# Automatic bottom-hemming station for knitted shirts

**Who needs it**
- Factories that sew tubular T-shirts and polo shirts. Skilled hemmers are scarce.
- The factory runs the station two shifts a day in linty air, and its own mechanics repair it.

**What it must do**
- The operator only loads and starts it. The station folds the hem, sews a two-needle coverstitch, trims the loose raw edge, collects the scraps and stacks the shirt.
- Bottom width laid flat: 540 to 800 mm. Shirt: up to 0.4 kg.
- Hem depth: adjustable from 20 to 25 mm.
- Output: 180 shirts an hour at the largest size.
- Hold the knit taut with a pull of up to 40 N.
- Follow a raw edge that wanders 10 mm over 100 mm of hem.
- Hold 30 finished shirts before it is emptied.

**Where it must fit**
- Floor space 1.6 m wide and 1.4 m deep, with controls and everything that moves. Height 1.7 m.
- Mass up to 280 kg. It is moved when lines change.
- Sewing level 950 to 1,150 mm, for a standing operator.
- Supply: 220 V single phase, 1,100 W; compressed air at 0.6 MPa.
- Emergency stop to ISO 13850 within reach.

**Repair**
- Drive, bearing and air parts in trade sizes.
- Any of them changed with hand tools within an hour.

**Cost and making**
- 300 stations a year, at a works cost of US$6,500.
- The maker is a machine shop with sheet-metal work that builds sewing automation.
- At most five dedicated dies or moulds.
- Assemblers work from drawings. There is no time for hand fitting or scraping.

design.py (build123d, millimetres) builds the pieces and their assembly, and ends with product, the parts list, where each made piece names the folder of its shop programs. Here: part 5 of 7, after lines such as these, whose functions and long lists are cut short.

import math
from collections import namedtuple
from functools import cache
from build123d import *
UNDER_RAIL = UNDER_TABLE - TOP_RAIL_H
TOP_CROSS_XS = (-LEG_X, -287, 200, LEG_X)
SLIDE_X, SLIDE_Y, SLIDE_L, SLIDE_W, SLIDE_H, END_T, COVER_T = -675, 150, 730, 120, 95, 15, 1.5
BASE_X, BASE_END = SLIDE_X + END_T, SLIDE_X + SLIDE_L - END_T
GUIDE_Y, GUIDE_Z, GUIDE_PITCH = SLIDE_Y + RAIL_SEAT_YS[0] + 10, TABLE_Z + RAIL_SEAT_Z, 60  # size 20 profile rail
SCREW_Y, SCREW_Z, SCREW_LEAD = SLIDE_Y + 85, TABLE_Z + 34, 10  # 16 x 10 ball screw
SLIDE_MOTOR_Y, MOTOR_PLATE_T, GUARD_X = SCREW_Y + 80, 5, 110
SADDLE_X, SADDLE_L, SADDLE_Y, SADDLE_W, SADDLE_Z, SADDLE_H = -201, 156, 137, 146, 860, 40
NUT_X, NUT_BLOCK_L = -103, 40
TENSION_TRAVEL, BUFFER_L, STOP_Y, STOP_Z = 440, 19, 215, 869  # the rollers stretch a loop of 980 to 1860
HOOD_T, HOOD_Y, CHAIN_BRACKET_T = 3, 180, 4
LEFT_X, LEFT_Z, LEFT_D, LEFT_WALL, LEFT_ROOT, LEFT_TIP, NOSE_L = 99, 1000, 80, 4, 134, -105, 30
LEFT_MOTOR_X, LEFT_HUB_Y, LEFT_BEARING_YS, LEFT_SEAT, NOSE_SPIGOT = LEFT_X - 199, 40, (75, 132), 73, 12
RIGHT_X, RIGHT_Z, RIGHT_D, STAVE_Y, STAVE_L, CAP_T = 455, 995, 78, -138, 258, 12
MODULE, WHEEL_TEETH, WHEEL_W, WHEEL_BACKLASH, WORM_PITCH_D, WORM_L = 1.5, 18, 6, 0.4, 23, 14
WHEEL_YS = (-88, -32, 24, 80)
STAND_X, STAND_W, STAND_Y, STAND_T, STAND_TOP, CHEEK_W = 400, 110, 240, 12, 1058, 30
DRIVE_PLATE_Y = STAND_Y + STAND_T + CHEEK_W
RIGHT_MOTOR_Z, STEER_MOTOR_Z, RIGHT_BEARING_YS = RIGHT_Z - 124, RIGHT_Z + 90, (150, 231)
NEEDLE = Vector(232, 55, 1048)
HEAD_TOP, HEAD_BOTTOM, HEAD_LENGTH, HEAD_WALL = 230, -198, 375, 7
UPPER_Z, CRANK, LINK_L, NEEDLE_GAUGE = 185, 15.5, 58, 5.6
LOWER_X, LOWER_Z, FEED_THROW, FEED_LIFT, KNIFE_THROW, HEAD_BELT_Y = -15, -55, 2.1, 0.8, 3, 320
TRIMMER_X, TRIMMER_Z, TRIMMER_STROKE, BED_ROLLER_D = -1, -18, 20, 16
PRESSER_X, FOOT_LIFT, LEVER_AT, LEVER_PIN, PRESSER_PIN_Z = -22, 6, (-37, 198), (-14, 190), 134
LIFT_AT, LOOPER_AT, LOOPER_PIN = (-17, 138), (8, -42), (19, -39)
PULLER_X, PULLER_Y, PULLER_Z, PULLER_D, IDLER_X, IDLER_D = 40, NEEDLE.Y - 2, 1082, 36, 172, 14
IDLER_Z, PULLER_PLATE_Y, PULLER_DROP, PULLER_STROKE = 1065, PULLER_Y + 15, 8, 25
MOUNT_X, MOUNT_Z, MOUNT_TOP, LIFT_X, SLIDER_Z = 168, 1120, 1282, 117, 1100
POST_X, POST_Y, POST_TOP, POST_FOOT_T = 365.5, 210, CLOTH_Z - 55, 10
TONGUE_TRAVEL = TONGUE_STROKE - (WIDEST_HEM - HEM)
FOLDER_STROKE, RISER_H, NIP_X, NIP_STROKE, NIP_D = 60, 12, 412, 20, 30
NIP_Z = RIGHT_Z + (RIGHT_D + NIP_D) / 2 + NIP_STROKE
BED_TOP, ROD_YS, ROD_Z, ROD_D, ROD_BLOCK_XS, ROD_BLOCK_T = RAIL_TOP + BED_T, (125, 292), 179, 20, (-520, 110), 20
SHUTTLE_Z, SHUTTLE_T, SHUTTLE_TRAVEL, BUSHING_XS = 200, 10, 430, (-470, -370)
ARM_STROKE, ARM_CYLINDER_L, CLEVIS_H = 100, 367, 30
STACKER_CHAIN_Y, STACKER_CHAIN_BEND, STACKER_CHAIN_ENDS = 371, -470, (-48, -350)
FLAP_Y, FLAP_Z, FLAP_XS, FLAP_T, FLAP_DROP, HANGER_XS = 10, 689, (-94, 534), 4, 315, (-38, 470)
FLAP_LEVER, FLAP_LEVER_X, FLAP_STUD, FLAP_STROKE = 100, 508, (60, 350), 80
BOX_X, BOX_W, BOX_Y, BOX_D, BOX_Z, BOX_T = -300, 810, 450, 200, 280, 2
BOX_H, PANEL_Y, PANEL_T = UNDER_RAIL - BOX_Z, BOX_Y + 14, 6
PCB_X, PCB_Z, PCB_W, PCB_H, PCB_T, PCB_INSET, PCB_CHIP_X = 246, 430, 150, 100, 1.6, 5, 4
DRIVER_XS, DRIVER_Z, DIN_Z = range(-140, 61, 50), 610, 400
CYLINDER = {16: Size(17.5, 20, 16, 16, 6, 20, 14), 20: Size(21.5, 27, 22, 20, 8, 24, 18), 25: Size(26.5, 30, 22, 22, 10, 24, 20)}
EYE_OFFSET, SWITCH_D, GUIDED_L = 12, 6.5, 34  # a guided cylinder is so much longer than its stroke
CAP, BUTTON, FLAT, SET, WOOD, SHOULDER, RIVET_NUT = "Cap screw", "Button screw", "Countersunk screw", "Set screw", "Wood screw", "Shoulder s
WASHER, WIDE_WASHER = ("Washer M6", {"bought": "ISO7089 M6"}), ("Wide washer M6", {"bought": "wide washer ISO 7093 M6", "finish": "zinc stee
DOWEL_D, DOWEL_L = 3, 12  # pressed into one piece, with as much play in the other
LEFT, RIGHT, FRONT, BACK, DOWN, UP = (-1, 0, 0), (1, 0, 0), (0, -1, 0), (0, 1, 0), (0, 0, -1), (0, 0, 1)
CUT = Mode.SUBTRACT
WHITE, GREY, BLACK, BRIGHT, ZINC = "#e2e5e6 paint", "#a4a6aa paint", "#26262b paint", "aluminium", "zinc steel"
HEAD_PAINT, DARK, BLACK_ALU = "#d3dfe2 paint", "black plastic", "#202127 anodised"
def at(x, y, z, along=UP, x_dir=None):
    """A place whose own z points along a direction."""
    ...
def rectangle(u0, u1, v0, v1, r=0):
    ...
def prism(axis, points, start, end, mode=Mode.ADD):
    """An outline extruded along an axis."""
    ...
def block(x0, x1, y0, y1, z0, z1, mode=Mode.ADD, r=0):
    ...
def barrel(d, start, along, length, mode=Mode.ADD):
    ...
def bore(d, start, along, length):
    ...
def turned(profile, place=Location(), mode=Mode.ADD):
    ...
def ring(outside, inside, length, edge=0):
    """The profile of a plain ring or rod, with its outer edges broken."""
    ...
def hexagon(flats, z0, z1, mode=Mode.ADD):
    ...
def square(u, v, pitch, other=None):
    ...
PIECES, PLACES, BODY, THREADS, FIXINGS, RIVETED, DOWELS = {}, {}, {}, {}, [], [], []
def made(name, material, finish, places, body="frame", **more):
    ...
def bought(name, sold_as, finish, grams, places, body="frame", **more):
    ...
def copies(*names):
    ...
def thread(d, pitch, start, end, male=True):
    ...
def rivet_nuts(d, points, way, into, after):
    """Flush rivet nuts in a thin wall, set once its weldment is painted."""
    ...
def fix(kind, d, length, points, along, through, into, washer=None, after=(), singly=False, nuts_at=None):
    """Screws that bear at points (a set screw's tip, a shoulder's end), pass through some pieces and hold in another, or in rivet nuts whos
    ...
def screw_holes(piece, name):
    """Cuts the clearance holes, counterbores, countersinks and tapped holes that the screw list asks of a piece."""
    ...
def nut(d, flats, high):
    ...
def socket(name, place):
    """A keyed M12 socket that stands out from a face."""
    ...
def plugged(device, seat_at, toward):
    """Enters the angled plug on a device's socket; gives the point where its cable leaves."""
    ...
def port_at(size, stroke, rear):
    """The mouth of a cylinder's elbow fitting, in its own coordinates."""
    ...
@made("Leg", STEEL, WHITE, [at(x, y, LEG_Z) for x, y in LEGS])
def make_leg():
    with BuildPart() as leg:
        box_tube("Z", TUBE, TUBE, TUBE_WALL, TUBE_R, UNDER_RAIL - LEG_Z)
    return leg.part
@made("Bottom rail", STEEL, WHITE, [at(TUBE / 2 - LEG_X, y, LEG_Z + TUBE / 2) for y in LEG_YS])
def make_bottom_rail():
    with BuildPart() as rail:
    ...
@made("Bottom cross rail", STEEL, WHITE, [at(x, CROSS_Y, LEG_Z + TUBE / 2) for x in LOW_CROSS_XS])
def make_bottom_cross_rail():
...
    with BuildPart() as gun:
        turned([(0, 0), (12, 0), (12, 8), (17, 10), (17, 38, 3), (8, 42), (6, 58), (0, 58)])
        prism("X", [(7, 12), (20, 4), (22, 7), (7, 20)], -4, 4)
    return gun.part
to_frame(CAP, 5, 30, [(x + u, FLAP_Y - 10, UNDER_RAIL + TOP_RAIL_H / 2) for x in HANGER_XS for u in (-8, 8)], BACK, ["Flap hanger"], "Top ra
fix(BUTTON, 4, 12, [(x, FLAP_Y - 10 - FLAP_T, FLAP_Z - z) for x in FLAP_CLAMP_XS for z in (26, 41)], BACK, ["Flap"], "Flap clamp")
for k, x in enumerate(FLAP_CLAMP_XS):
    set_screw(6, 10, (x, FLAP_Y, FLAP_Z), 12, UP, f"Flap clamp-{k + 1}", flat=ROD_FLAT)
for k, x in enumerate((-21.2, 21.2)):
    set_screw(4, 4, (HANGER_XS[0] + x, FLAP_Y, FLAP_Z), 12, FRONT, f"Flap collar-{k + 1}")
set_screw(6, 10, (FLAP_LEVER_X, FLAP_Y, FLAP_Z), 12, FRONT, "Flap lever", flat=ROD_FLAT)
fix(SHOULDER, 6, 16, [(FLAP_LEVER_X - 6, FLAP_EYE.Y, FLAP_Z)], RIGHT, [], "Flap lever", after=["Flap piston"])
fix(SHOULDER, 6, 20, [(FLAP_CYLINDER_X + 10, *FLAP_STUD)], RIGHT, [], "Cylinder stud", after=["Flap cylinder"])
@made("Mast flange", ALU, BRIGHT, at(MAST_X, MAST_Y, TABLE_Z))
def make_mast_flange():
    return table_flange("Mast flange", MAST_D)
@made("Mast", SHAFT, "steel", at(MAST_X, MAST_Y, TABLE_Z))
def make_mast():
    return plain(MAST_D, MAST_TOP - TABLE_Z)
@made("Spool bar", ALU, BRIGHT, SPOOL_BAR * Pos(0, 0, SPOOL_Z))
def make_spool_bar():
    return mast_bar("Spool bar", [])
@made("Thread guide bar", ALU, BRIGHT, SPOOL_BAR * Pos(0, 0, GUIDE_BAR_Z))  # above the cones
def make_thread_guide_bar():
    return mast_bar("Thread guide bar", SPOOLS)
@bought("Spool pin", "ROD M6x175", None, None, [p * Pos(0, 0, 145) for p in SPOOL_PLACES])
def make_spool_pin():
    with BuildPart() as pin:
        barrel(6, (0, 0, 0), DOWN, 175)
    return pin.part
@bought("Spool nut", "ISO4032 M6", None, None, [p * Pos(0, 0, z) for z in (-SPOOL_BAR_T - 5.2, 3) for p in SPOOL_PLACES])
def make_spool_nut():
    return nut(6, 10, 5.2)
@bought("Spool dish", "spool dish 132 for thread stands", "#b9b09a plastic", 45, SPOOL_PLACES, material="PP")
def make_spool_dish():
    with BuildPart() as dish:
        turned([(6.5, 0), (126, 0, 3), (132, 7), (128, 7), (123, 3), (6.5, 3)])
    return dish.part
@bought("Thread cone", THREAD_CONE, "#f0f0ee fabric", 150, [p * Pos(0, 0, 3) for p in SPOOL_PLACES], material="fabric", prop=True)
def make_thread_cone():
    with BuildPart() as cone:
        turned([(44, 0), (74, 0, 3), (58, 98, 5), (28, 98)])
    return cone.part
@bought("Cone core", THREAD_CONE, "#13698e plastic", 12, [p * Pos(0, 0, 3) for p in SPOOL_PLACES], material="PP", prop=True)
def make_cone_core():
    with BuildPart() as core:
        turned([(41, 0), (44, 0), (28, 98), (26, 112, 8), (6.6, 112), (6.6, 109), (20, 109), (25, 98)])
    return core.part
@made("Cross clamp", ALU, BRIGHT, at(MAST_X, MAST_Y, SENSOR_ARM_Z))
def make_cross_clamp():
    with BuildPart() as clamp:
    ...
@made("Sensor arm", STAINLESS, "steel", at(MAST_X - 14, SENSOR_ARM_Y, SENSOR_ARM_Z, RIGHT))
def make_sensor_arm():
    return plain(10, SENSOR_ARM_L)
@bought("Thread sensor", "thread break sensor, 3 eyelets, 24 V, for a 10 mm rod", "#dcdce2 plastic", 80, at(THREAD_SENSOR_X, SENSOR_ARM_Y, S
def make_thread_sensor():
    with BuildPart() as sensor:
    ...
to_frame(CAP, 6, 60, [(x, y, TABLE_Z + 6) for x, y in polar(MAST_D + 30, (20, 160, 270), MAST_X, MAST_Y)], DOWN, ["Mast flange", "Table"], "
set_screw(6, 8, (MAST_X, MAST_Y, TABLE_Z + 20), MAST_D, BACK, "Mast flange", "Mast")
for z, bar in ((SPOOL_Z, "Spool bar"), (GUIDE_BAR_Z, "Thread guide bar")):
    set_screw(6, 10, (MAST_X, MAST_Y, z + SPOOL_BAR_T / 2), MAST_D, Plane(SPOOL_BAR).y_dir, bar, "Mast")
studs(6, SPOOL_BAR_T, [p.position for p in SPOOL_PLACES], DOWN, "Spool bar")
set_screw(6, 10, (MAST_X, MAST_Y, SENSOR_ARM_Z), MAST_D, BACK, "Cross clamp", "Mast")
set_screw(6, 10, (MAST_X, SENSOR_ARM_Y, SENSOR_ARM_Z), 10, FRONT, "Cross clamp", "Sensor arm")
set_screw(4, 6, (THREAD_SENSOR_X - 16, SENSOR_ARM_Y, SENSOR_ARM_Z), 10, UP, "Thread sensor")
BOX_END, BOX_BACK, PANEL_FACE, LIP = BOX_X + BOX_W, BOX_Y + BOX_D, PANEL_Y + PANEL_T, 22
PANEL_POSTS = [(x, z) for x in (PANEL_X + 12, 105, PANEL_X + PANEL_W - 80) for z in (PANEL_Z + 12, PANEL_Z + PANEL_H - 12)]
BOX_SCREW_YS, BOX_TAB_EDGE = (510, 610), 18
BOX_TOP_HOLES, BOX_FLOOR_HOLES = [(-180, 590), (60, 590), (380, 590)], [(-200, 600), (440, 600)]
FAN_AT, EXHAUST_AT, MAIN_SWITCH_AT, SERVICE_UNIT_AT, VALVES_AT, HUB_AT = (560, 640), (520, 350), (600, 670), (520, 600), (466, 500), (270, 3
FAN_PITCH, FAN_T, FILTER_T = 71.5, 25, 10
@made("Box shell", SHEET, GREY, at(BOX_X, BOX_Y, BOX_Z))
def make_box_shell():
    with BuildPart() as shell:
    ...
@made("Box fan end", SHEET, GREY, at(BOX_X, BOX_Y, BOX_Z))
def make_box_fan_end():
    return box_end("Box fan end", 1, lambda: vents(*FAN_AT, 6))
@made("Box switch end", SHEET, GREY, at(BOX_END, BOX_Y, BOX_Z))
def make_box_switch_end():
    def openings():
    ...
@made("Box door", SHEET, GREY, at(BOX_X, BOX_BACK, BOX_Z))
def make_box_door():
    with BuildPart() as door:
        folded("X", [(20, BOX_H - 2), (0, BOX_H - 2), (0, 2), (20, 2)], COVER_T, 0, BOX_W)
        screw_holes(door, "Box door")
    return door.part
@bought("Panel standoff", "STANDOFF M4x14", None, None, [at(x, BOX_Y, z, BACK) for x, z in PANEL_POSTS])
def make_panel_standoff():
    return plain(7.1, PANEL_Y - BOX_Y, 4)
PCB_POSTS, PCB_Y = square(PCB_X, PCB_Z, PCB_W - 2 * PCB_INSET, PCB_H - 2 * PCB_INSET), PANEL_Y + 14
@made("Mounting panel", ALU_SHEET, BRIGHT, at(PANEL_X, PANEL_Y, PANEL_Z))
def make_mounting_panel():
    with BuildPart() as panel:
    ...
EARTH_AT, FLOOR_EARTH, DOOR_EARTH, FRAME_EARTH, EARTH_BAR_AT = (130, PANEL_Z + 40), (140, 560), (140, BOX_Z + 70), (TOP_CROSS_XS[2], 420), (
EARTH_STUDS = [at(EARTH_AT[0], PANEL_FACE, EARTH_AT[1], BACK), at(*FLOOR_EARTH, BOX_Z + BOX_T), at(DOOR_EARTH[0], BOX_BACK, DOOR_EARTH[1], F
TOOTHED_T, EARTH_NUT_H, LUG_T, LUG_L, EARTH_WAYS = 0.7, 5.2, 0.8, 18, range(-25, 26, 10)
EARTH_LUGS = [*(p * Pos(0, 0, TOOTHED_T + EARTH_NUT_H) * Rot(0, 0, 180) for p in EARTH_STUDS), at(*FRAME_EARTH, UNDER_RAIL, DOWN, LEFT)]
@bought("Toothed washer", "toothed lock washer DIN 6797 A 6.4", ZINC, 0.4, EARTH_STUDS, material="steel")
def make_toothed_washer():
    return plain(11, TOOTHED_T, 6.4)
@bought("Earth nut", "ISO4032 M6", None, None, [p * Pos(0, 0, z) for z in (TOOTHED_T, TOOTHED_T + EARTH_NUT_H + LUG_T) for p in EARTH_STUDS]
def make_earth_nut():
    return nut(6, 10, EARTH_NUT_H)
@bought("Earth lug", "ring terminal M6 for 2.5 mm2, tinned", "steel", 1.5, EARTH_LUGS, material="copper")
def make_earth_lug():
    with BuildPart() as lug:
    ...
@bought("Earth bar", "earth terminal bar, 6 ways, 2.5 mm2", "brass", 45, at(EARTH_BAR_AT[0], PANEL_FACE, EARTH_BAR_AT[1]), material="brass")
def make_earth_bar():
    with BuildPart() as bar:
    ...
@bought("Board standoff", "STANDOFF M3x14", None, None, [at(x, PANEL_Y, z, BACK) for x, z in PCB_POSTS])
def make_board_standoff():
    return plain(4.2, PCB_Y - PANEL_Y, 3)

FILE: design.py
@made("Controller board", "FR4", "green plastic", at(PCB_X, PCB_Y, PCB_Z, BACK))
def make_controller_board():
    with BuildPart() as board:
        block(-PCB_W / 2, PCB_W / 2, -PCB_H / 2, PCB_H / 2, 0, PCB_T)
        for x, y in square(0, 0, PCB_W - 2 * PCB_INSET, PCB_H - 2 * PCB_INSET):
            bore(3.2, (x, y, 0), UP, PCB_T)
    return board.part


def drive_case(name, wide, high, deep, fins):
    """A drive that stands on the panel by two tabs, with heat sink fins and terminal strips."""
    with BuildPart() as case:
        prism("Y", rectangle(-wide / 2, wide / 2, -high / 2 - 12, high / 2 + 12, 2), 0, 2)
        block(-wide / 2, wide / 2, 2, deep, -high / 2, high / 2)
        for k in range(fins):
            block(-wide / 2, 7 - wide / 2, 8 + 8 * k, 12 + 8 * k, -high / 2, high / 2, CUT)
        for z in (-0.42 * high, 0.06 * high):
            block(0, 10, deep, deep + 10, z, z + 0.36 * high)
        screw_holes(case, name)
    return case.part


@bought("Servo drive", "servo drive 220 V 750 W with safe torque off", "#3b3d42 plastic", 1100, at(-220, PANEL_FACE, DRIVER_Z - 15), material="aluminium")
def make_servo_drive():
    return drive_case("Servo drive", 50, 150, 135, 14)


@bought("Stepper driver", "stepper driver 48 V 5.6 A with encoder input and RS-485", BLACK, 280, [at(x, PANEL_FACE, DRIVER_Z) for x in DRIVER_XS], material="aluminium")
def make_stepper_driver():
    return drive_case("Stepper driver", 34, 100, 76, 8)


@bought("Motor supply", "power supply 220 V to 48 V 10 A", BRIGHT, 1300, at(200, PANEL_FACE, DRIVER_Z - 10), material="aluminium")
def make_motor_supply():
    return drive_case("Motor supply", 124, 130, 60, 0)


@bought("DIN rail", "top hat rail EN 60715 35 x 7.5, 320 long", ZINC, 110, at(-240, PANEL_FACE, DIN_Z), material="steel")
def make_din_rail():
    with BuildPart() as rail:
        prism("X", [(0, -13.5), (6.5, -13.5), (6.5, -17.5), (7.5, -17.5), (7.5, -12.5), (1, -12.5), (1, 12.5), (7.5, 12.5), (7.5, 17.5), (6.5, 17.5), (6.5, 13.5), (0, 13.5)], 0, 320)
        screw_holes(rail, "DIN rail")
    return rail.part


def rail_module(wide, high, deep):
    """A module that clips over both lips of the 35 mm rail."""
    h = high / 2
    with BuildPart() as module:
        prism("X", [(3.5, -h), (0.65 * deep, -h), (0.65 * deep, -22), (deep, -22), (deep, 22), (0.65 * deep, 22), (0.65 * deep, h), (3.5, h),
                    (3.5, 17.5), (6.5, 16.9), (6.5, 17.5), (7.5, 17.5), (7.5, -17.5), (6.5, -17.5), (6.5, -16.9), (3.5, -17.5)], 0, wide)
        for x in range(5, int(wide) - 2, 9):
            for z in (8 - h, h - 8):
                bore(5, (x, 0.65 * deep, z), FRONT, 6)
    return module.part


@bought("Breaker", "circuit breaker 2 pole C10, 230 V", "#dadad6 plastic", 220, at(-215, PANEL_FACE, DIN_Z), material="PA6")
def make_breaker():
    return rail_module(36, 85, 75)


@bought("Contactor", "contactor 3 pole 12 A, coil 24 V", "#55585c plastic", 350, at(-175, PANEL_FACE, DIN_Z), material="PA6")
def make_contactor():
    return rail_module(45, 78, 95)


@bought("Safety relay", "safety relay 24 V, 2 channels, 3 safety contacts, manual reset", "#e2c21c plastic", 180, at(-125, PANEL_FACE, DIN_Z), material="PA6")
def make_safety_relay():
    return rail_module(22.5, 100, 115)


@bought("Logic supply", "power supply 220 V to 24 V 3.2 A", "#8f949a plastic", 510, at(-95, PANEL_FACE, DIN_Z), material="aluminium")
def make_logic_supply():
    return rail_module(32, 120, 105)


@bought("Terminal row", "terminal blocks 2.5 mm2, 16 ways with earth", "#9a9c98 plastic", 140, at(-50, PANEL_FACE, DIN_Z), material="PA6")
def make_terminal_row():
    return rail_module(96, 68, 45)


@bought("Box fan", "fan 80 x 25, 24 V 2 W", DARK, 80, at(BOX_X + BOX_T, *FAN_AT, RIGHT), material="PBT")
def make_box_fan():
    with BuildPart() as fan:
        block(-40, 40, -40, 40, 0, FAN_T, r=5)
        turned(ring(76, 30, FAN_T), mode=CUT)
        for a in range(0, 360, 60):
            with Locations(Rot(0, 0, a) * Pos(26, 0, 12.5) * Rot(40, 0, 0)):
                Box(26, 20, 1.5)
        screw_holes(fan, "Box fan")
    return fan.part


# The fan blows in through one filter and the air leaves by the other, so no lint is drawn into the box.
@bought("Air filter", "fan filter 80 with louvred frame and mat, IP54", DARK, 30, [at(BOX_X, *FAN_AT, LEFT), at(BOX_END, *EXHAUST_AT, RIGHT)], material="ABS")
def make_air_filter():
    with BuildPart() as frame:
        block(-43, 43, -43, 43, 0, FILTER_T, r=5)
        block(-32, 32, -31, 31, 0, FILTER_T - 2, CUT, r=3)
        with GridLocations(1, 7, 1, 9):
            Box(62, 5, 2 * FILTER_T, mode=CUT)
        screw_holes(frame, "Air filter")
    return frame.part


FILTER_SCREWS = [(BOX_X - FILTER_T, y, z) for y, z in square(*FAN_AT, FAN_PITCH)] + [(BOX_END + FILTER_T, y, z) for y, z in square(*EXHAUST_AT, FAN_PITCH)]


@bought("Filter nut", "ISO4032 M4", None, None, [at(BOX_X + BOX_T + FAN_T, y, z, RIGHT) if x < 0 else at(BOX_END - BOX_T, y, z, LEFT) for x, y, z in FILTER_SCREWS])
def make_filter_nut():
    return nut(4, 7, 3.2)


@bought("Main switch", "rotary main switch 22 mm, 2 pole 230 V 16 A", "#c8201c plastic", 70, at(BOX_END, *MAIN_SWITCH_AT, RIGHT), material="PA6", threads=[thread(22, 1, (0, 0, 0), (0, 0, -12))])
def make_main_switch():
    with BuildPart() as switch:
        turned([(0, -45), (19, -45), (19, -12), (22, -12), (22, 0), (44, 0), (42, 8), (0, 8)])
        block(-20, 20, -5, 5, 8, 22, r=3)
    return switch.part


@bought("Main switch ring", "lock ring M22x1", DARK, 3, at(BOX_END - BOX_T, *MAIN_SWITCH_AT, LEFT), material="PA6", threads=[thread(22, 1, (0, 0, 0), (0, 0, 6), male=False)])
def make_main_switch_ring():
    return plain(29, 6, 22)


@bought("Mains gland", "cable gland M16x1.5", DARK, 8, at(*BOX_FLOOR_HOLES[0], BOX_Z, DOWN), material="PA6", threads=[thread(16, 1.5, (0, 0, 0), (0, 0, -10))])
def make_mains_gland():
    with BuildPart() as gland:
        hexagon(20, 0, 5)
        turned([(0, -10), (16, -10), (16, 5), (19, 6), (19, 22, 5), (0, 22)])
        bore(9, (0, 0, -10), UP, 32)
    return gland.part


@bought("Gland nut", "lock nut M16x1.5", DARK, 2, at(*BOX_FLOOR_HOLES[0], BOX_Z + BOX_T), material="PA6", threads=[thread(16, 1.5, (0, 0, 0), (0, 0, 5), male=False)])
def make_gland_nut():
    return nut(16, 22, 5)


@bought("Mains plug", "mains plug 250 V 10 A with earth", DARK, 35, at(BOX_FLOOR_HOLES[0][0], 680, 0), material="PVC")
def make_mains_plug():
    with BuildPart() as plug:
        prism("Z", [(-7, 0, 2), (7, 0, 2), (17, 22, 6), (17, 40, 2), (-17, 40, 2), (-17, 22, 6)], 0, 20)
        for x, z in ((-8, 4), (8, 4), (0, 11)):
            block(x - 0.75, x + 0.75, 40, 58, z, z + 6)
    return plug.part


AIR_PLUG_AT = (470, 680, 7)


@bought("Air plug", "quick coupling plug for 10 mm hose", "steel", 25, at(*AIR_PLUG_AT, BACK), material="steel")
def make_air_plug():
    with BuildPart() as plug:
        turned([(7, 0), (14, 0), (14, 22), (12, 22), (12, 30), (9.5, 31), (9.5, 34), (12, 35), (12, 38), (10, 42), (7, 42)])
    return plug.part


MEMBRANE = "membrane cable entry for a 40 hole in 2 mm sheet, split, IP54"


def cable_entry(name):
    """A grommet whose membrane closes round each cable that passes."""
    centre = PLACES[name][0].position
    with BuildPart() as grommet:
        turned([(0, 0), (35, 0), (35, -2), (42, -2), (44, 0), (40, 0), (40, BOX_T), (44, BOX_T), (42, BOX_T + 2), (35, BOX_T + 2), (35, BOX_T), (0, BOX_T)])
        for run in CABLES:
            points = [(Vector(point) - centre, Vector(way)) for _, point, way in run["through"]]
            for a, b in zip(points, points[1:]):
                point, way = min(a, b, key=lambda end: abs(end[0].Z - 1))
                if (a[0].Z < 1) != (b[0].Z < 1) and abs(way.Z) > 0.9 and (spot := point + way * ((1 - point.Z) / way.Z)).length < 18:
                    bore(run["d"], (spot.X, spot.Y, 0), UP, BOX_T)
    return grommet.part


@bought("Grommet", MEMBRANE, "black rubber", 9, at(*BOX_FLOOR_HOLES[1], BOX_Z), material="rubber")
def make_grommet():
    return cable_entry("Grommet")


@bought("Left grommet", MEMBRANE, "black rubber", 9, at(*BOX_TOP_HOLES[0], UNDER_RAIL - BOX_T), material="rubber")
def make_left_grommet():
    return cable_entry("Left grommet")


@bought("Middle grommet", MEMBRANE, "black rubber", 9, at(*BOX_TOP_HOLES[1], UNDER_RAIL - BOX_T), material="rubber")
def make_middle_grommet():
    return cable_entry("Middle grommet")


@bought("Right grommet", MEMBRANE, "black rubber", 9, at(*BOX_TOP_HOLES[2], UNDER_RAIL - BOX_T), material="rubber")
def make_right_grommet():
    return cable_entry("Right grommet")


VALVE_ZS, ISLAND_H = [-63 + 14 * k for k in range(10)], 172
ISLAND_SOCKETS = [at(x, -8, -ISLAND_H / 2, DOWN) for x in (8, -10)]  # the valves' coils, and the dump valve's


@bought("Valve island", "valve island, 6 x 5/2, 2 x 5/3 with closed centre and 3 x 3/2, with a soft-start dump valve that vents when its coil is off, coils 24 V 1 W", "#3c3c44 plastic", 1300, at(VALVES_AT[0], BOX_Y, VALVES_AT[1]), material="aluminium")
def make_valve_island():
    with BuildPart() as island:
        prism("Y", rectangle(-26, 26, -ISLAND_H / 2, ISLAND_H / 2, 3), -16, 0)
        for z in VALVE_ZS:
            block(-40, 14, -50, -16, z - 6, z + 6, r=2)
            block(14, 42, -44, -16, z - 5, z + 5, r=2)
            for x in (-26, -8):
                barrel(9, (x, -50, z), FRONT, 9)
        for place in ISLAND_SOCKETS:
            socket("Valve island", place)
        screw_holes(island, "Valve island")
    return island.part


HUB_XS, HUB_SOCKET = range(-32, 33, 16), at(55, -10, 0, RIGHT)


@bought("Switch hub", "sensor distribution box, 5 x M8, 24 V", "#3a3f44 plastic", 90, at(HUB_AT[0], BOX_Y, HUB_AT[1]), material="PBT")
def make_switch_hub():
    with BuildPart() as hub:
        prism("Y", rectangle(-55, 55, -14, 14, 3), -20, 0)
        for x in HUB_XS:
            barrel(10, (x, -20, 0), FRONT, 14)
        socket("Switch hub", HUB_SOCKET)
        screw_holes(hub, "Switch hub")
    return hub.part


@bought("Air service unit", "filter regulator G1/4 with shut-off, gauge and bracket, 1 MPa", "#50545a paint", 420, at(BOX_END, *SERVICE_UNIT_AT), material="aluminium")
def make_air_service_unit():
    with BuildPart() as unit:
        prism("X", rectangle(-36, 36, -12, 12, 3), 0, 3)
        block(3, 43, -20, 20, -20, 20, r=4)
        turned([(0, -95), (10, -95), (10, -85), (34, -80, 10), (36, -20), (30, -20), (30, 20), (28, 55, 4), (0, 55)], Pos(23, 0, 0))
        barrel(36, (43, 0, 0), RIGHT, 8)
        screw_holes(unit, "Air service unit")
    return unit.part


for k, x in ((2, TOP_CROSS_XS[1] + 16), (3, TOP_CROSS_XS[2]), (4, TOP_CROSS_XS[3])):
    to_frame(CAP, 6, 16, [(x, y, UNDER_RAIL - BOX_T) for y in BOX_SCREW_YS], UP, ["Box shell"], f"Top cross rail-{k}", BOX_T)
for k, (x, z) in enumerate(PANEL_POSTS):
    fix(BUTTON, 4, 12, [(x, PANEL_FACE, z)], FRONT, ["Mounting panel"], f"Panel standoff-{k + 1}")
for k, (stud, wall, t) in enumerate(zip(map(Plane, EARTH_STUDS), ("Mounting panel", "Box shell", "Box door"), (PANEL_T, BOX_T, COVER_T))):
    fix(BUTTON, 6, 20, [stud.origin - stud.z_dir * t], stud.z_dir, [wall], f"Earth nut-{k + 1}")

fix(BUTTON, 4, 8, [(EARTH_BAR_AT[0], PANEL_FACE + 3, EARTH_BAR_AT[1] + z) for z in (-38, 38)], FRONT, ["Earth bar"], "Mounting panel")
fix(CAP, 6, 16, [(*FRAME_EARTH, UNDER_RAIL - LUG_T)], UP, ["Earth lug-4"], rivet_nuts(6, [Vector(*FRAME_EARTH, UNDER_RAIL)], Vector(UP), "Top cross rail-3", ["Leg", "Top cross rail", "Rear corner plate"])[0], washer=WASHER)
for k, (x, z) in enumerate(PCB_POSTS):
    fix(BUTTON, 3, 8, [(x, PCB_Y + PCB_T, z)], FRONT, ["Controller board"], f"Board standoff-{k + 1}")

for name, reach in (("Servo drive", 81), ("Stepper driver", 56), ("Motor supply", 71)):
    for copy, place in zip(copies(name), PLACES[name]):
        fix(BUTTON, 4, 8, [place.position + Vector(0, 2, z) for z in (-reach, reach)], FRONT, [copy], "Mounting panel")
fix(BUTTON, 4, 8, [(x, PANEL_FACE + 1, DIN_Z) for x in (-228, 68)], FRONT, ["DIN rail"], "Mounting panel")
for k, point in enumerate(FILTER_SCREWS):
    length, way, through = (45, RIGHT, ["Air filter-1", "Box fan end", "Box fan"]) if k < 4 else (20, LEFT, ["Air filter-2", "Box switch end"])
    fix(CAP, 4, length, [point], way, through, f"Filter nut-{k + 1}")
for x, wall in ((BOX_X + 13, "Box fan end"), (BOX_END - 13, "Box switch end")):
    fix(BUTTON, 4, 12, [(x, BOX_BACK + COVER_T, BOX_Z + z) for z in (40, BOX_H / 2, BOX_H - 40)], FRONT, ["Box door"], wall, nuts_at=COVER_T)
fix(CAP, 4, 25, [(x, BOX_Y - 16, z) for x, z in square(*VALVES_AT, 36, ISLAND_H - 14)], BACK, ["Valve island"], "Box shell", after=["Box switch end"], nuts_at=16)
fix(CAP, 4, 30, [(HUB_AT[0] + x, BOX_Y - 20, HUB_AT[1]) for x in (-46, 46)], BACK, ["Switch hub"], "Box shell", after=["Box switch end"], nuts_at=20)
fix(CAP, 4, 12, [(PULLER_REGULATOR * Pos(0, y, 3)).position for y in (-22, 22)], BACK, ["Puller regulator"], "Box shell", after=["Box switch end"], nuts_at=3)
fix(CAP, 4, 12, [(BOX_END + 3, SERVICE_UNIT_AT[0] + y, SERVICE_UNIT_AT[1]) for y in (-29, 29)], LEFT, ["Air service unit"], "Box switch end", nuts_at=3)

# Plugs: where each one's cable leaves it
MOTOR_LEADS = [plugged(f"Stepper 57 stator-{k + 1}", SOCKET_57, way) for k, way in enumerate((DOWN, RIGHT, DOWN))]
STEERING_LEAD, PULLER_LEAD = (plugged(f"Stepper 42 stator-{k}", SOCKET_42, BACK) for k in (1, 2))
SERVO_LEAD, SCREEN_LEAD = plugged("Head servo-1", SERVO_SOCKET, BACK), plugged("Screen case-1", SCREEN_SOCKET, BACK)
VALVE_LEAD, DUMP_LEAD = (plugged("Valve island-1", place, FRONT) for place in ISLAND_SOCKETS)
HUB_LEAD = plugged("Switch hub-1", HUB_SOCKET, DOWN)


# ---------------------------------------------------------------- order of assembly
def put(names, way=None, travel=60, **more):
    """One step: the copies named, and the way they come from."""
    return {"put": copies(*names.split(", ")), **({"from": list(way), "travel": travel} if way else {}), **more}


def wound(name):
    return put(name, in_place="wound")


def group(name, steps, way=None, travel=60, **more):
    """What is built aside, and then put in as one."""
    return {"group": name, "steps": steps, "goes": {"put": [f"@{name}"], **({"from": list(way), "travel": travel} if way else {}), **more}}


def with_screws(steps, waiting):
    """The steps written out, each screw following as soon as all that it joins is there."""
    order, there = [], set()
    for step in steps:
        if "group" in step:
            inner, brought = with_screws(step["steps"], waiting)
            order += [{"group": step["group"], "steps": inner}, step["goes"]]
        else:
            brought = step["put"]
            order.append(step)
        there.update(brought)
        while f := next((f for f in waiting if there.issuperset(f.through + f.into + f.after)), None):
            waiting.remove(f)
            order += [{"put": names, "from": list(-f.along), "travel": f.reach} for names in f.copies]
            there.update(*f.copies)
    return order, there


def bearing(name, k, way, travel=30):
    return put(f"{name} inner-{k}, {name} outer-{k}", way, travel)


def stepper(size, k, way):
    return put(f"Stepper {size} stator-{k}, Stepper {size} rotor-{k}", way, 40)


def stave_steps(k):
    home, first = Plane(STAVES[k]), k * len(WHEEL_YS)
    wheels, pins = (", ".join(f"{name}-{first + j + 1}" for j in range(len(WHEEL_YS))) for name in ("Steering wheel", "Wheel pin"))
    return group(f"stave {k + 1}", [put(f"Stave-{k + 1}"), put(wheels, home.x_dir, 40), put(pins, home.y_dir, 35)], home.x_dir, 40)


def arm_steps(k, name):
    return group(f"{name.lower()} arm", [
        put(f"Arm hub-{k}"), put(f"Arm shaft-{k}", LEFT, 70), put(f"{name} arm", FRONT, 30), put(f"{name} bar", FRONT, 30), put(f"Bar plug-{2 * k - 1}", LEFT, 20), put(f"Bar plug-{2 * k}", RIGHT, 20),
        put(f"Arm lug-{k}", BACK, 20), put(f"Arm strap-{k}", FRONT, 20), put(f"Pillow block-{2 * k - 1}", LEFT, 40), put(f"Pillow block-{2 * k}", RIGHT, 40)], UP, 60)


FRAME_STEPS = [
    put("Bottom rail-1"), put("Leg-1, Leg-2", FRONT, 80), put("Bottom cross rail", BACK), put("Bottom rail-2", BACK), put("Leg-3, Leg-4", BACK, 80), put("Top rail", UP), put("Top cross rail", UP),
    put("Front corner plate, Rear corner plate", DOWN), put("Cylinder stud", LEFT), put("Hose hook", RIGHT), put("Rail plug-1, Rail plug-2", LEFT, 20), put("Rail plug-3, Rail plug-4", RIGHT, 20),
    *[put(f"Castor plate-{k}, Castor fork-{k}, Castor wheel-{k}", DOWN) for k in range(1, 5)],
    *[group(f"foot {k}", [put(f"Levelling foot-{k}, Foot pad-{k}"), put(f"Foot nut-{k}", UP)], DOWN) for k in range(1, 5)]]

STACKER_STEPS = [
    group("stacker bed", [
        put("Rod block-1"), put("Guide rod", RIGHT), put("Rod buffer-1, Rod buffer-3", RIGHT, 650), put("Ball bushing-1, Ball bushing-3", RIGHT, 650), put("Ball bushing-2, Ball bushing-4", RIGHT, 550),
        put("Rod buffer-2, Rod buffer-4", RIGHT), put("Rod block-2", RIGHT), put("Stacker bed", DOWN),
        group("shuttle ram", [put("Ram bracket"), put("Shuttle cylinder, Shuttle piston", RIGHT, 500), put("Shuttle cylinder nut", LEFT, 500), put("Shuttle rod nut", LEFT), put("Shuttle lug", LEFT)], UP),
        put("Shuttle valve", UP)], UP, 80),
    put("Shuttle", path=[[0, 0, 10], [80, 0, 0], [0, -520, 0]]), put("Stacker chain", BACK, 80),
    group("stand", [put("Stand foot"), put("Stand post", UP), put("Stand strut", RIGHT), put("Stand beam", UP),
                    put("Post cap", UP, 20), put("Strut cap", (0, 1, -1), 20), put("Beam plug-1", LEFT, 20), put("Beam plug-2", RIGHT, 20)], UP), put("Stacking board", UP, 200),
    arm_steps(1, "Swing"), arm_steps(2, "Clamp"), put("Clevis foot-1, Arm cylinder-1, Arm piston-1", path=[[0, 0, 30], [0, 150, 0], [50, 0, 0], [0, 700, 0]]), put("Clevis foot-2, Arm cylinder-2, Arm piston-2", UP),
    *[put(f"Cylinder switch-{k + 1}", Plane(place).x_dir, 20) for k, place in enumerate(SWITCH_SEATS)], wound("Switch band")]


def earth_steps(k):
    way = Plane(EARTH_STUDS[k - 1]).z_dir
    return [put(name, way, 20) for name in (f"Toothed washer-{k}", f"Earth nut-{k}", f"Earth lug-{k}", f"Earth nut-{k + len(EARTH_STUDS)}")]


def plugs(*numbers):
    return [put(f"Cable plug-{k}", Plane(PLACES["Cable plug"][k - 1]).z_dir, 10) for k in numbers]


BOX_STEPS = [
    group("control box", [
        put("Box shell"), put("Box fan end, Box switch end", BACK, 220), put("Panel standoff", FRONT, 30), put("Box fan", RIGHT), put("Air filter-1", LEFT), put("Air filter-2", RIGHT),
        *[put(f"Filter nut-{k + 1}", RIGHT if k < 4 else LEFT, 20) for k in range(len(FILTER_SCREWS))],
        put("Mains gland", DOWN), put("Gland nut", UP, 30), *earth_steps(2), put("Valve island, Switch hub", FRONT), put("Puller regulator, Regulator knob-2", FRONT), *plugs(8, 9, 10)], DOWN, 80),
    put("Grommet, Left grommet, Middle grommet, Right grommet", DOWN, 20), put("Air service unit", RIGHT), put("Earth lug-4", DOWN, 20),
    group("panel", [
        put("Mounting panel"), *earth_steps(1), put("Board standoff", FRONT, 20), put("Controller board", BACK), put("Servo drive, Stepper driver, Motor supply, DIN rail, Earth bar", BACK),
        put("Breaker, Contactor, Safety relay, Logic supply, Terminal row", BACK)], BACK, 260),
    put("Main switch", RIGHT), put("Main switch ring", LEFT), group("door", [put("Box door"), *earth_steps(3)], BACK)]

SLIDE_STEPS = [
    group("slide", [
        put("Slide base"), put(END_DOWELS[0], LEFT, 20), put(END_DOWELS[1], RIGHT, 20), put("Guide rail", UP), put("Home switch", UP, 70), put("Guide block-1", LEFT, 600), put("Guide block-2", RIGHT, 200),
        group("ball screw", [put("Ball screw, Ball nut"), put("Nut block", LEFT, 600), bearing("Screw bearing", 1, LEFT), bearing("Screw bearing", 2, RIGHT, 60)], UP, 70),
        put("Saddle", UP),
        group("idle end", [put("Idle end plate"), put("Slide buffer-1", RIGHT), put("Wave washer", RIGHT, 20)], LEFT),
        group("drive end", [put("Drive end plate"), put("Stop post", LEFT), put("Home buffer", LEFT)], RIGHT, 110),
        put("Slide cover", UP), put("Bridge", UP), put("Slide motor plate", RIGHT), stepper(57, 1, LEFT), put("Motor nut plate-1", RIGHT), put("Pulley 20-1, Pulley 20-2", RIGHT), wound("Slide belt"),
        put("Guard spacer", RIGHT), put("Slide belt guard", RIGHT)], UP),
    put("Chain bracket", BACK), put("Slide chain", BACK, 80),
    group("left roller unit", [
        put("Left sleeve"), bearing("Left bearing", 1, FRONT), bearing("Left bearing", 2, BACK), put("Carriage plate", BACK), put("Carriage end", BACK),
        group("left roller", [put("Left hub"), put("Left shaft", BACK, 200), put("Left roller tube", FRONT, 260), put("Roller nose", FRONT)], FRONT, 120),
        put("Left spacer", BACK), put("Left pulley", BACK)], UP),
    # Each roller's belt is hung on its motor's pulley on the bench, and slips over the large pulley as the motor goes on.
    group("hood", [put("Carriage hood"), group("left motor", [stepper(57, 2, BACK), put("Pulley 20-3", FRONT)], BACK), put("Motor nut plate-2", FRONT), wound("Left belt")], BACK), *plugs(1, 2)]

RIGHT_STEPS = [
    group("right roller unit", [
        put("Roller stand"), put("Stand cheek", BACK), put("Housing floor", DOWN), put("Cable grommet-1", UP, 20),
        group("spindle housing", [put("Spindle housing"), bearing("Spindle bearing", 1, FRONT), bearing("Spindle bearing", 2, BACK)], FRONT),
        group("right roller", [
            put("Roller hub"), bearing("Worm bearing", 2, FRONT), put("Spindle", BACK),
            group("worm shaft", [put("Worm shaft"), *[put(f"Worm-{k + 1}", FRONT, y - WORM_SHAFT_Y + 30) for k, y in reversed(list(enumerate(WHEEL_YS)))],
                                 put("Worm spacer-1", FRONT), put("Worm spacer-2", BACK, 240)], FRONT, 210),
            *[step for k in range(len(STAVES)) for step in (stave_steps(k), put(HUB_DOWELS[k], BACK, 25), put(CAP_DOWELS[k], FRONT, 15))], bearing("Worm bearing", 1, FRONT), put("Roller cap", FRONT)], FRONT, 170),
        put("Spindle spacer", BACK, 80), put("Spindle pulley", BACK, 80),
        group("drive plate", [put("Drive plate"), bearing("Worm bearing", 3, BACK), stepper(57, 3, BACK), put("Motor nut plate-3", FRONT), put("Pulley 20-4", FRONT), stepper(42, 1, FRONT), wound("Right belt")], BACK, 80),
        put("Stand cap", RIGHT, 120), *plugs(3, 4),
        put("Steering pulley, Steering motor pulley", BACK), wound("Steering belt"), put("Steering guard", BACK),
        group("lid", [put("Housing lid"), put("Cable grommet-2, Cable grommet-3", UP, 20), put("Screen arm", UP), put("Screen case, Screen glass", FRONT), *plugs(7), put("Nip regulator, Regulator knob-1", UP), put("Sensor amplifiers", UP)], BACK, 200),
        group("wrap", [put("Housing wrap"), put("Stop button", FRONT), put("Stop button ring-1", BACK), put("Reset button", RIGHT), put("Stop button ring-2", LEFT)], FRONT, 200), put("Housing back", BACK)], UP)]

NIP_STEPS = [
    group("nip", [
        put("Nip post"), put("Nip slide body, Nip slide table", FRONT), put("Pressure switch", FRONT), put("Nip arm", FRONT), put("Nip plate", FRONT), put("Nip wheel", FRONT),
        group("hem sensor", [put("Sensor bracket"), put("Hem sensor", FRONT)], LEFT)], UP, 80)]

HEAD_PARTS = [name for name, entry in PIECES.items() if entry.get("bought") == SEWING_HEAD]
SEWING_STEPS = [
    group("head", [put("Head plate"), put("Rubber mount", UP), put(", ".join(HEAD_PARTS), UP)], UP),
    group("puller", [
        put("Puller slider"), put("Puller link", UP),
        group("puller drive", [put("Puller plate"), stepper(42, 2, BACK), put("Puller junction box", FRONT), put("Puller wheel", FRONT), put("Puller idler", FRONT), put("Idler nut", BACK, 20), wound("Puller belt")], BACK),
        put("Puller guard", FRONT),
        group("puller guide", [put("Puller mount"), put("Puller rail", LEFT), put("Puller block", DOWN, 90), put("Cylinder shelf", UP)], RIGHT),
        put("Puller cylinder nut, Puller rod nut", FRONT), put("Puller cylinder, Puller piston", UP)], LEFT, 40),
    *plugs(5, 6), group("waste pipe", [put("Venturi"), put("Throttle", FRONT), put("Pickup tube", UP)], path=[[0, 11, 0], [18, 0, 0], [0, -250, 0]]),
    put("Waste pipe", DOWN, 280),
    group("cloth post", [put("Cloth foot"), put("Cloth post", UP), put("Cloth arm", UP), group("tongue", [put("Tongue cylinder, Tongue ram"), put("Hem tongue", BACK)], UP), put("Edge sensor", LEFT), put("Raw edge sensor", RIGHT),
                         put("Cloth plate", UP), put("Folder riser", UP)], path=[[0, 0, 2], [0, -420, 0]]),
    group("folder", [put("Folder cylinder, Folder ram"), put("Folder", FRONT, 80)], path=[[0, 0, 0.5], [0, 46, 0], [0, 0, 85], [110, 0, 0], [0, 0, 250]]),
    put("Venturi fitting", RIGHT, 15),
    group("waste collar", [put("Waste collar"), put("Collar inlet", UP), put("Collar window", COLLAR_FRONT.z_dir, 20)], DOWN), put("Waste bag, Bag cord", in_place="tied"),
    put("Lamp neck, Lamp head", UP)]

LAST_STEPS = [
    group("flap", [
        put("Flap rod"), put("Flap collar-2", LEFT, 120),
        group("left hanger", [put("Flap hanger-1"), put("Flap bush-1", LEFT)], LEFT, 120), put("Flap collar-1", LEFT),
        group("right hanger", [put("Flap hanger-2"), put("Flap bush-2", LEFT)], RIGHT, 120), put("Flap lever", RIGHT), put("Flap clamp-1", LEFT), put("Flap clamp-2", RIGHT)],
        path=[[0, -10, 0], [0, 0, -20], [0, -150, 0]]),
    put("Flap cylinder, Flap piston", path=[[-30, 0, 0], [0, 0, -40], [0, -250, 0]]), put("Flap switch", Plane(FLAP_SWITCH).x_dir, 10), wound("Flap switch band"), put("Flap", FRONT, 40),
    group("thread stand", [
        put("Mast"), group("spool bar", [put("Spool bar"), put("Spool pin", UP), put("Spool nut-1, Spool nut-2, Spool nut-3", DOWN), put("Spool dish", UP, 160),
                                         put("Spool nut-4, Spool nut-5, Spool nut-6", UP, 160)], DOWN, 320),
        *[put(f"Thread cone-{k}, Cone core-{k}", UP, 160) for k in range(1, 4)],
        group("sensor arm", [put("Cross clamp"), put("Sensor arm", RIGHT), put("Thread sensor", RIGHT)], UP, 110), put("Thread guide bar", UP)], UP),
    put("Mains plug", BACK), put("Air plug", BACK), put("Start pedal, Pedal stop button", FRONT), put("Coiled hose, Blow gun", path=[[0, 0, 4], [14, 0, 0], [26, 0, 15]])]

TABLE_STEPS = [group("table", [put("Table"), put("Edge band", UP), put("Pipe flange", DOWN), put("Mast flange", UP)], UP)]
ORDER = with_screws(FRAME_STEPS + STACKER_STEPS + BOX_STEPS + TABLE_STEPS + SLIDE_STEPS + RIGHT_STEPS + SEWING_STEPS + NIP_STEPS + LAST_STEPS, [f for f in FIXINGS if f.kind])[0]


# ---------------------------------------------------------------- joints, drives and joins
def joint(name, kind, on, moves, point, axis, span=None, **more):
    return {"name": name, "type": kind, "on": on, "moves": moves, "at": list(point), "axis": list(axis), **({"range": span} if span else {}), **more}


def hinge(body, on, point, axis, span=None, **more):
    return joint(body, "hinge", on, body, point, axis, span, **more)


def slide(body, on, point, axis, span=None, **more):
    return joint(body, "slide", on, body, point, axis, span, **more)


def pin(first, second, point, axis, slot=None):
    return {"between": [first, second], "at": list(point), "axis": list(axis), **({"type": "slot", "along": list(slot)} if slot else {})}


def belted(follows, drive, wheel, driver, name):
    return {"follows": follows, "drive": drive, "between": copies(wheel, driver), "belt": f"{name}-1"}


def drive(name, fixed, moving, rated, peak, speed, **more):
    return {"joint": name, "by": copies(fixed, moving), "rated": rated, "peak": peak, "speed": speed, **more}


def joined(kind, *pairs):
    return [[a, b, kind] for first, second in pairs for a in copies(*first.split(", ")) for b in copies(*second.split(", "))]


def each(kind, first, second):
    return [[a, b, kind] for a, b in zip(copies(*first.split(", ")), copies(*second.split(", ")))]


def in_head(x, y, z):
    return NEEDLE + Vector(x, y, z)


JOINTS = [
    slide("carriage", "frame", (NUT_X, GUIDE_Y, GUIDE_Z), RIGHT, [-TENSION_TRAVEL, 0]),
    hinge("slide screw", "frame", (BASE_END, SCREW_Y, SCREW_Z), RIGHT),
    hinge("slide motor", "frame", (SLIDE_END, SLIDE_MOTOR_Y, SCREW_Z), RIGHT),
    hinge("left roller", "carriage", (LEFT_X, SADDLE_Y, LEFT_Z), FRONT),
    hinge("left motor", "carriage", (LEFT_MOTOR_X, HOOD_Y, LEFT_Z), FRONT),
    hinge("right roller", "frame", (RIGHT_X, STAND_Y, RIGHT_Z), FRONT),
    hinge("right motor", "frame", (RIGHT_X, DRIVE_PLATE_BACK, RIGHT_MOTOR_Z), FRONT),
    hinge("steering", "right roller", (RIGHT_X, STAVE_END, RIGHT_Z), BACK),
    hinge("steering motor", "frame", (RIGHT_X, DRIVE_PLATE_Y, STEER_MOTOR_Z), BACK),
    *[hinge(name, "right roller", place.position, Plane(place).z_dir) for name, (place, _) in zip(WHEELS, WHEEL_SEATS)],
    slide("nip", "frame", (NIP_X, NIP_FACE - 24, NIP_SLIDE_Z + 30), DOWN, [0, NIP_STROKE]),
    hinge("nip wheel", "nip", (RIGHT_X, NIP_PLATE_Y - 8, NIP_Z), BACK),
    slide("folder", "frame", (POST_X, FOLDER_BODY_Y, FOLDER_BODY_Z + 16), BACK, [0, FOLDER_STROKE]),
    slide("tongue", "frame", (TONGUE_BODY * Pos(0, 0, 16)).position, FRONT, [0, TONGUE_TRAVEL]),
    slide("puller", "frame", (MOUNT_X, PULLER_Y, MINI_BLOCK_Z), UP, [-PULLER_DROP, PULLER_STROKE - PULLER_DROP]),
    hinge("puller wheel", "puller", (PULLER_X, PULLER_PLATE_Y, PULLER_Z), BACK),
    hinge("puller idler", "puller", (IDLER_X, PULLER_Y, IDLER_Z), BACK),
    hinge("upper shaft", "frame", in_head(0, 48, UPPER_Z), BACK),
    hinge("needle link", "upper shaft", in_head(0, 17, CRANK_PIN_Z), BACK),
    slide("needle bar", "frame", in_head(0, 0, 88), UP, [-2 * CRANK, 0]),
    hinge("lower shaft", "frame", in_head(LOWER_X, 50, LOWER_Z), BACK),
    slide("feed", "frame", in_head(-68, -18.5, -25), RIGHT, [-FEED_THROW, FEED_THROW]),
    slide("feed lift", "feed", in_head(*FEED_POST, -27), UP, [-2 * FEED_LIFT, 0]),
    slide("trimmer", "frame", in_head(TRIMMER_X, 50, TRIMMER_Z), FRONT, [0, TRIMMER_STROKE]),
    hinge("bed roller", "frame", in_head(BED_ROLLER_AT[0], -2, BED_ROLLER_AT[1]), FRONT),
    slide("knife", "frame", in_head(24, 27, -90), UP, [-2 * KNIFE_THROW, 0]),
    hinge("looper", "frame", in_head(32, *LOOPER_AT), RIGHT),
    slide("presser", "frame", in_head(PRESSER_X, 0, 88), UP, [0, FOOT_LIFT]),
    hinge("lift lever", "frame", in_head(LEVER_AT[0], 48, LEVER_AT[1]), BACK),
    hinge("lift link", "lift lever", in_head(LEVER_PIN[0], -13, LEVER_PIN[1]), BACK),
    slide("lift piston", "frame", in_head(*LIFT_AT, HEAD_TOP), UP, [-1, 7]),
    slide("shuttle", "frame", (BUSHING_XS[0], ROD_YS[0], ROD_Z), RIGHT, [0, SHUTTLE_TRAVEL]),
    *[hinge(arm, "shuttle", place.position, RIGHT, [0, span]) for arm, place, span in zip(ARMS, PIVOTS, (SWING_RANGE, CLAMP_RANGE))],
    *[hinge(f"{arm} barrel", "shuttle", clevis, RIGHT) for arm, clevis in zip(ARMS, CLEVISES)],
    *[slide(f"{arm} piston", f"{arm} barrel", place.position, way, [0, ARM_STROKE]) for arm, place, way in zip(ARMS, ARM_BARRELS, ARM_WAYS)],
    hinge("flap", "frame", (HANGER_XS[0], FLAP_Y, FLAP_Z), LEFT, [0, FLAP_RANGE]),
    hinge("flap barrel", "frame", FLAP_FOOT, RIGHT),
    slide("flap piston", "flap barrel", FLAP_FOOT + FLAP_WAY * FLAP_BARREL_L, FLAP_WAY, [-FLAP_STROKE, 0])]

LOOPS = [
    pin("needle link", "needle bar", in_head(0, 17, WRIST_Z), BACK),
    pin("feed", "lower shaft", in_head(LOWER_X, -18.5, LOWER_Z - FEED_THROW), BACK, UP),
    pin("feed lift", "lower shaft", in_head(LOWER_X, -11, LOWER_Z + FEED_LIFT), BACK, RIGHT),
    pin("knife", "lower shaft", in_head(LOWER_X, 27, LOWER_Z + KNIFE_THROW), BACK, RIGHT),
    pin("looper", "knife", in_head(3, *LOOPER_PIN), RIGHT, Vector(0, *(b - a for a, b in zip(LOOPER_AT, LOOPER_PIN))).normalized()),
    pin("lift link", "presser", in_head(PRESSER_X, -13, PRESSER_PIN_Z), BACK),
    pin("lift lever", "lift piston", in_head(LIFT_AT[0], 128, LEVER_AT[1]), BACK, RIGHT),
    *[pin(f"{arm} piston", arm, eye, RIGHT) for arm, eye in zip(ARMS, EYES)],
    pin("flap piston", "flap", FLAP_EYE, RIGHT)]

COUPLES = [
    {"follows": "slide screw", "drive": "carriage", "ratio": -360 / SCREW_LEAD, "between": ["Ball screw-1", "Ball nut-1"], "unit": True},
    belted("slide motor", "slide screw", "Pulley 20-1", "Pulley 20-2", "Slide belt"),
    belted("left motor", "left roller", "Pulley 20-3", "Left pulley", "Left belt"),
    belted("right motor", "right roller", "Pulley 20-4", "Spindle pulley", "Right belt"),
    belted("steering motor", "steering", "Steering motor pulley", "Steering pulley", "Steering belt"),
    belted("puller idler", "puller wheel", "Puller idler", "Puller wheel", "Puller belt"),
    belted("lower shaft", "upper shaft", "Lower shaft", "Upper shaft", "Head belt"),
    *[{"follows": name, "drive": "steering", "ratio": 1 / WHEEL_TEETH, "between": [f"Steering wheel-{k + 1}", f"Worm-{k % len(WHEEL_YS) + 1}"]} for k, name in enumerate(WHEELS)]]

# Steppers give about half their holding torque when running, the slide's a quarter at its 1800 rpm; cylinders work at 0.5 MPa, 0.6 at most.
DRIVES = [
    drive("carriage", "Stepper 57 stator-1", "Stepper 57 rotor-1", 280, 1100, 300),
    drive("left roller", "Stepper 57 stator-2", "Stepper 57 rotor-2", 2, 3.8, 720),
    drive("right roller", "Stepper 57 stator-3", "Stepper 57 rotor-3", 2, 3.8, 720),
    drive("steering", "Stepper 42 stator-1", "Stepper 42 rotor-1", 0.25, 0.47, 3600, **{"with": "right roller"}),
    drive("puller wheel", "Stepper 42 stator-2", "Stepper 42 rotor-2", 0.25, 0.5, 1200),
    drive("upper shaft", "Head servo", "Upper shaft", 1.3, 3.9, 24000),
    drive("presser", "Lift cylinder", "Lift piston", 170, 200, 100),
    drive("puller", "Puller cylinder", "Puller piston", 85, 100, 200),
    drive("nip", "Nip slide body", "Nip slide table", 33, 40, 200),
    drive("folder", "Folder cylinder", "Folder ram", 75, 90, 200),
    drive("tongue", "Tongue cylinder", "Tongue ram", 75, 90, 200),
    drive("trimmer", "Trimmer cylinder", "Trimmer knife", 35, 45, 200),
    drive("shuttle", "Shuttle cylinder", "Shuttle piston", 205, 245, 400),
    drive("swing", "Arm cylinder-1", "Arm piston-1", 24, 29, 90),
    drive("clamp", "Arm cylinder-2", "Arm piston-2", 32, 38, 60),
    drive("flap", "Flap cylinder", "Flap piston", 9, 11, 120)]

JOINS = [
    *joined("weld", ("Leg-1, Leg-2", "Bottom rail-1, Top rail-1"), ("Leg-3, Leg-4", "Bottom rail-2, Top rail-2"), ("Leg-1, Leg-3", "Bottom cross rail-1"), ("Leg-2, Leg-4", "Bottom cross rail-4"),
            ("Bottom rail", "Bottom cross rail-2, Bottom cross rail-3"), ("Top rail", "Top cross rail"), ("Leg-2", "Cylinder stud, Hose hook"),
            ("Stand post", "Stand foot, Stand strut, Post cap"), ("Stand beam, Strut cap", "Stand strut"), ("Swing arm", "Swing bar"), ("Clamp arm", "Clamp bar"), ("Box shell", "Box fan end, Box switch end")),
    *each("weld", "Leg", "Front corner plate, Rear corner plate"),
    *RIVETED,
    *[[name, holder, "press"] for name, holder, _, _, d, _ in DOWELS if d < DOWEL_D],
    *each("clamp", "Switch band, Flap switch band", "Shuttle cylinder, Shuttle cylinder, Arm cylinder, Flap cylinder"),
    *joined("press", ("Screw bearing inner", "Ball screw"), ("Left bearing inner", "Left shaft"), ("Spindle bearing inner", "Spindle"), ("Worm bearing inner", "Worm shaft")),
    *joined("press", ("Left bearing outer", "Left sleeve"), ("Spindle bearing outer", "Spindle housing"), ("Rod buffer-1, Rod buffer-2", "Guide rod-1"), ("Rod buffer-3, Rod buffer-4", "Guide rod-2"),
            ("Bar plug-1, Bar plug-2", "Swing bar"), ("Bar plug-3, Bar plug-4", "Clamp bar"), ("Rail plug-1, Rail plug-3", "Top rail-1"), ("Rail plug-2, Rail plug-4", "Top rail-2"),
            ("Cable grommet-2, Cable grommet-3", "Housing lid"), ("Lamp head", "Lamp neck"), ("Panel standoff", "Box shell"), ("Board standoff", "Mounting panel")),
    *each("press", "Screw bearing outer-2, Worm bearing outer, Flap bush, Beam plug, Cable grommet-1",
          "Drive end plate, Roller cap, Roller hub, Drive plate, Flap hanger, Stand beam, Stand beam, Housing floor"),
    *[[f"Wheel pin-{k + 1}", f"Stave-{k // len(WHEEL_YS) + 1}", "press"] for k in range(len(WHEELS))],
    *joined("glue", ("Edge band", "Table"), ("Roller nose", "Left roller tube"), ("Collar window", "Waste collar"), ("Screen glass", "Screen case")),
    *joined("snap", ("Breaker, Contactor, Safety relay, Logic supply, Terminal row", "DIN rail"), ("Grommet, Left grommet, Middle grommet, Right grommet", "Box shell")),
    *joined("tie", ("Bag cord", "Waste collar")), *joined("linked", ("Coiled hose", "Hose hook")),
    *each("rests", "Cone core", "Spool dish")]


# ---------------------------------------------------------------- cables and air tubes
CHIP_X = PCB_X + PCB_CHIP_X
CORD = [(-200, 680, 10), (-200, 640, 10), (-200, 600, 50), (-200, 600, 325)]  # from the plug through the gland; the earth core runs inside it so far
WIRE, AIR, EARTH = "black rubber", "#3f86a8 plastic", "#4c9a2a plastic"


def cable(d, finish, *route, ease=3.5):
    """A run through corners, which are rounded off; a body's name holds for the corners after it."""
    body, corners = "frame", []
    for item in route:
        if isinstance(item, str):
            body = item
        else:
            corners.append((body, Vector(item)))
    legs = [b - a for (_, a), (_, b) in zip(corners, corners[1:])]
    room = [leg.length * (0.95 if k in (0, len(legs) - 1) else 0.48) for k, leg in enumerate(legs)]
    through = [(*corners[0], legs[0])]
    for k, (body, corner) in enumerate(corners[1:-1]):
        back = min(room[k], room[k + 1], ease * d)
        through += [(body, corner - legs[k].normalized() * back, legs[k]), (body, corner + legs[k + 1].normalized() * back, legs[k + 1])]
    through.append((*corners[-1], legs[-1]))
    return {"d": d, "finish": finish, "through": [[body, [round(v, 1) for v in p], [round(v, 3) for v in way.normalized()]] for body, p, way in through]}


def from_driver(k, x, y):
    """From a stepper driver's motor plug up through the top of the box."""
    return [(DRIVER_XS[k] + 5, PANEL_FACE + 86, 634), (DRIVER_XS[k] + 5, y, 634), (DRIVER_XS[k] + 5, y, 692 - 7 * (k % 3) - 12), (x, y, 692), (x, y, 746)]


def from_board(k, x, y):
    """From one of the controller's plugs up through the top of the box."""
    u = CHIP_X - 60 + 20 * k
    return [(u, PCB_Y + PCB_T, PCB_Z + 42), (u, y, PCB_Z + 42), (x, y, 505 + 6 * k), (x, y, 746)]


def board_plug(u, z, y):
    return [(CHIP_X + u, PCB_Y + PCB_T, PCB_Z + z), (CHIP_X + u, y, PCB_Z + z)]


def to_plug(lead, way, reach=24):
    return [lead + Vector(way) * reach, lead]


def earth_lead(k, lug, *route):
    """From a clamp of the earth bar to a lug."""
    x, y, z = EARTH_BAR_AT[0], PANEL_FACE + 8, EARTH_BAR_AT[1] + EARTH_WAYS[k]
    return cable(3, EARTH, (x + 5, y, z), (x + 20 + 5 * k, y, z), (x + 20 + 5 * k, y + 30, z), *route, *((EARTH_LUGS[lug] * Pos(u, 0, 2.2)).position for u in (LUG_L + 14, LUG_L)))


def from_valve(k, side, y):
    """From a port of the valve island."""
    x, z = VALVES_AT[0] - 26 + 18 * side, VALVES_AT[1] + VALVE_ZS[k]
    return [(x, BOX_Y - 59, z), (x, y, z)]


def to_port(place, size, stroke, rear):
    """Into a cylinder's elbow fitting."""
    mouth, way = port_at(size, stroke, rear), Vector(0, 0, 1 if rear else -1)
    return [(place * Pos(p)).position for p in (mouth + way * 28 + Vector(0, 34, 0), mouth + way * 28, mouth)]


def through_chain(y, z0, z1, bend, body):
    """Round the bend of a cable chain."""
    r = (z1 - z0) / 2
    return [(bend - 0.41 * r, y, z0), (bend - r, y, z0 + 0.59 * r), (bend - r, y, z1 - 0.59 * r), (bend - 0.41 * r, y, z1), body]


def to_arm(k, rear):
    """From the valve island through the stacker's chain to an arm's cylinder."""
    lane = 2 * k + rear
    y, low = STACKER_CHAIN_Y - 7.5 + 5 * lane, 394 + 5 * lane
    return cable(4, AIR, *from_valve(1 + k, rear, 345 - 6 * lane), (522, 345 - 6 * lane, 440), (522, low, 290), (478, low, 212), (230, low, 234), (36, low, 228), (30, low, 165), (0, y, 156),
                 *through_chain(y, 156, 219, STACKER_CHAIN_BEND, "shuttle"), (-325 + 4 * lane, y, 219), (-325 + 4 * lane, 300 - 8 * lane, 330 + 22 * (1 - k) + 50 * (1 - rear)),
                 f"{ARMS[k]} barrel", *to_port(ARM_BARRELS[k], 25, ARM_STROKE, rear), ease=9)


def from_hub(k):
    return [(HUB_AT[0] + HUB_XS[k], BOX_Y - y, HUB_AT[1]) for y in (34, 54)]


def to_switch(place, size, way=1):
    return [(place * Pos((CYLINDER[size].tube + SWITCH_D) / 2, 0, way * z)).position for z in (40, 11)]


def to_arm_switch(k):
    """From the switch hub down to the bed beyond the shuttle's reach, and through the stacker's chain, outside the air tubes."""
    y = STACKER_CHAIN_Y - 2 + 4 * k
    return cable(3, WIRE, *from_hub(k), (200 + 8 * k, 385 - 4 * k, 236), (150, y, 156), (36, y, 156), (0, y, 151), *through_chain(y, 151, 223, STACKER_CHAIN_BEND, "shuttle"),
                 (-305 + 4 * k, y, 223), (-305 + 4 * k, 260, 345 - 40 * k), f"{ARMS[k]} barrel", *to_switch(SWITCH_SEATS[2 + k], 25), ease=9)


def din(x, y, z):
    return x, PANEL_FACE + y, DIN_Z + z


# Rails: 220 V 5 A from the plug through the main switch and breaker; 48 V 10 A from the motor supply; 24 V 3.2 A from the logic supply; air at 0.6 MPa from the service unit.
# The two stop buttons (housing, pedal) lie in series on both channels of the safety relay. Its contact 1 feeds the contactor's coil (servo drive, motor supply), contact 2 the dump valve's coil
# by a cable of its own, and contact 3 the controller's valve rail. A stop so cuts every motor, vents the air and drops every valve, whatever the controller does; the logic supply stays on.
# The 5/3 valves of the swing and clamp arms then close, and the air shut in their cylinders holds the arms.
# The controller reads the valve rail as its stop input and clears its outputs: after the reset button the air rises slowly and draws the cylinders on single-coil valves home, past the interlocks; the motors and both arms wait for the pedal.
# Earth: from the mains cord to the earth bar, and from there by one lead each to the panel, the box, its door and the frame; the head has it in its servo's cable.
# Head servo 550 W with its encoder: servo drive, 9 mm cable through the table behind the head.
# Steppers, each on its own 5.6 A driver by a 6 mm cable with the encoder's cores: 1 slide (4 A), 2 left roller (4 A, in the slide's chain), 3 puller (1.7 A), 4 right roller (4 A), 5 steering (1.7 A).
# Controller, 24 V: RS-485 to the drives and the screen. Thirteen inputs: home switch, thread sensor, amplifiers (edge sensor, raw edge sensor, hem sensor, nip pressure switch), five cylinder switches by their hub, pedal, stop.
# Thirteen outputs of 1 W: shuttle, swing (2), clamp (2), flap, nip, folder, puller, foot lift, venturi, tongue, thread trimmer.
# Interlocks: the flap moves only with the shuttle at home, the shuttle only with the flap hanging and the swing arm upright, the swing arm only with the shuttle out; a switch that is late stops the cycle.
# Fan 2 W and lamp 3 W: 24 V from the terminal row. No drive has a brake.
CABLES = [
    # Mains and the inside of the box
    cable(8, WIRE, *CORD, (380, 622, 325), (412, 622, 400), (420, 600, MAIN_SWITCH_AT[1]), (BOX_END - 45, *MAIN_SWITCH_AT)),
    cable(6, WIRE, (475, 600, MAIN_SWITCH_AT[1] - 9), (475, 600, 452), (440, 634, 452), (-206, 622, 452), (-206, 560, 434), din(-206, 49, 34)),
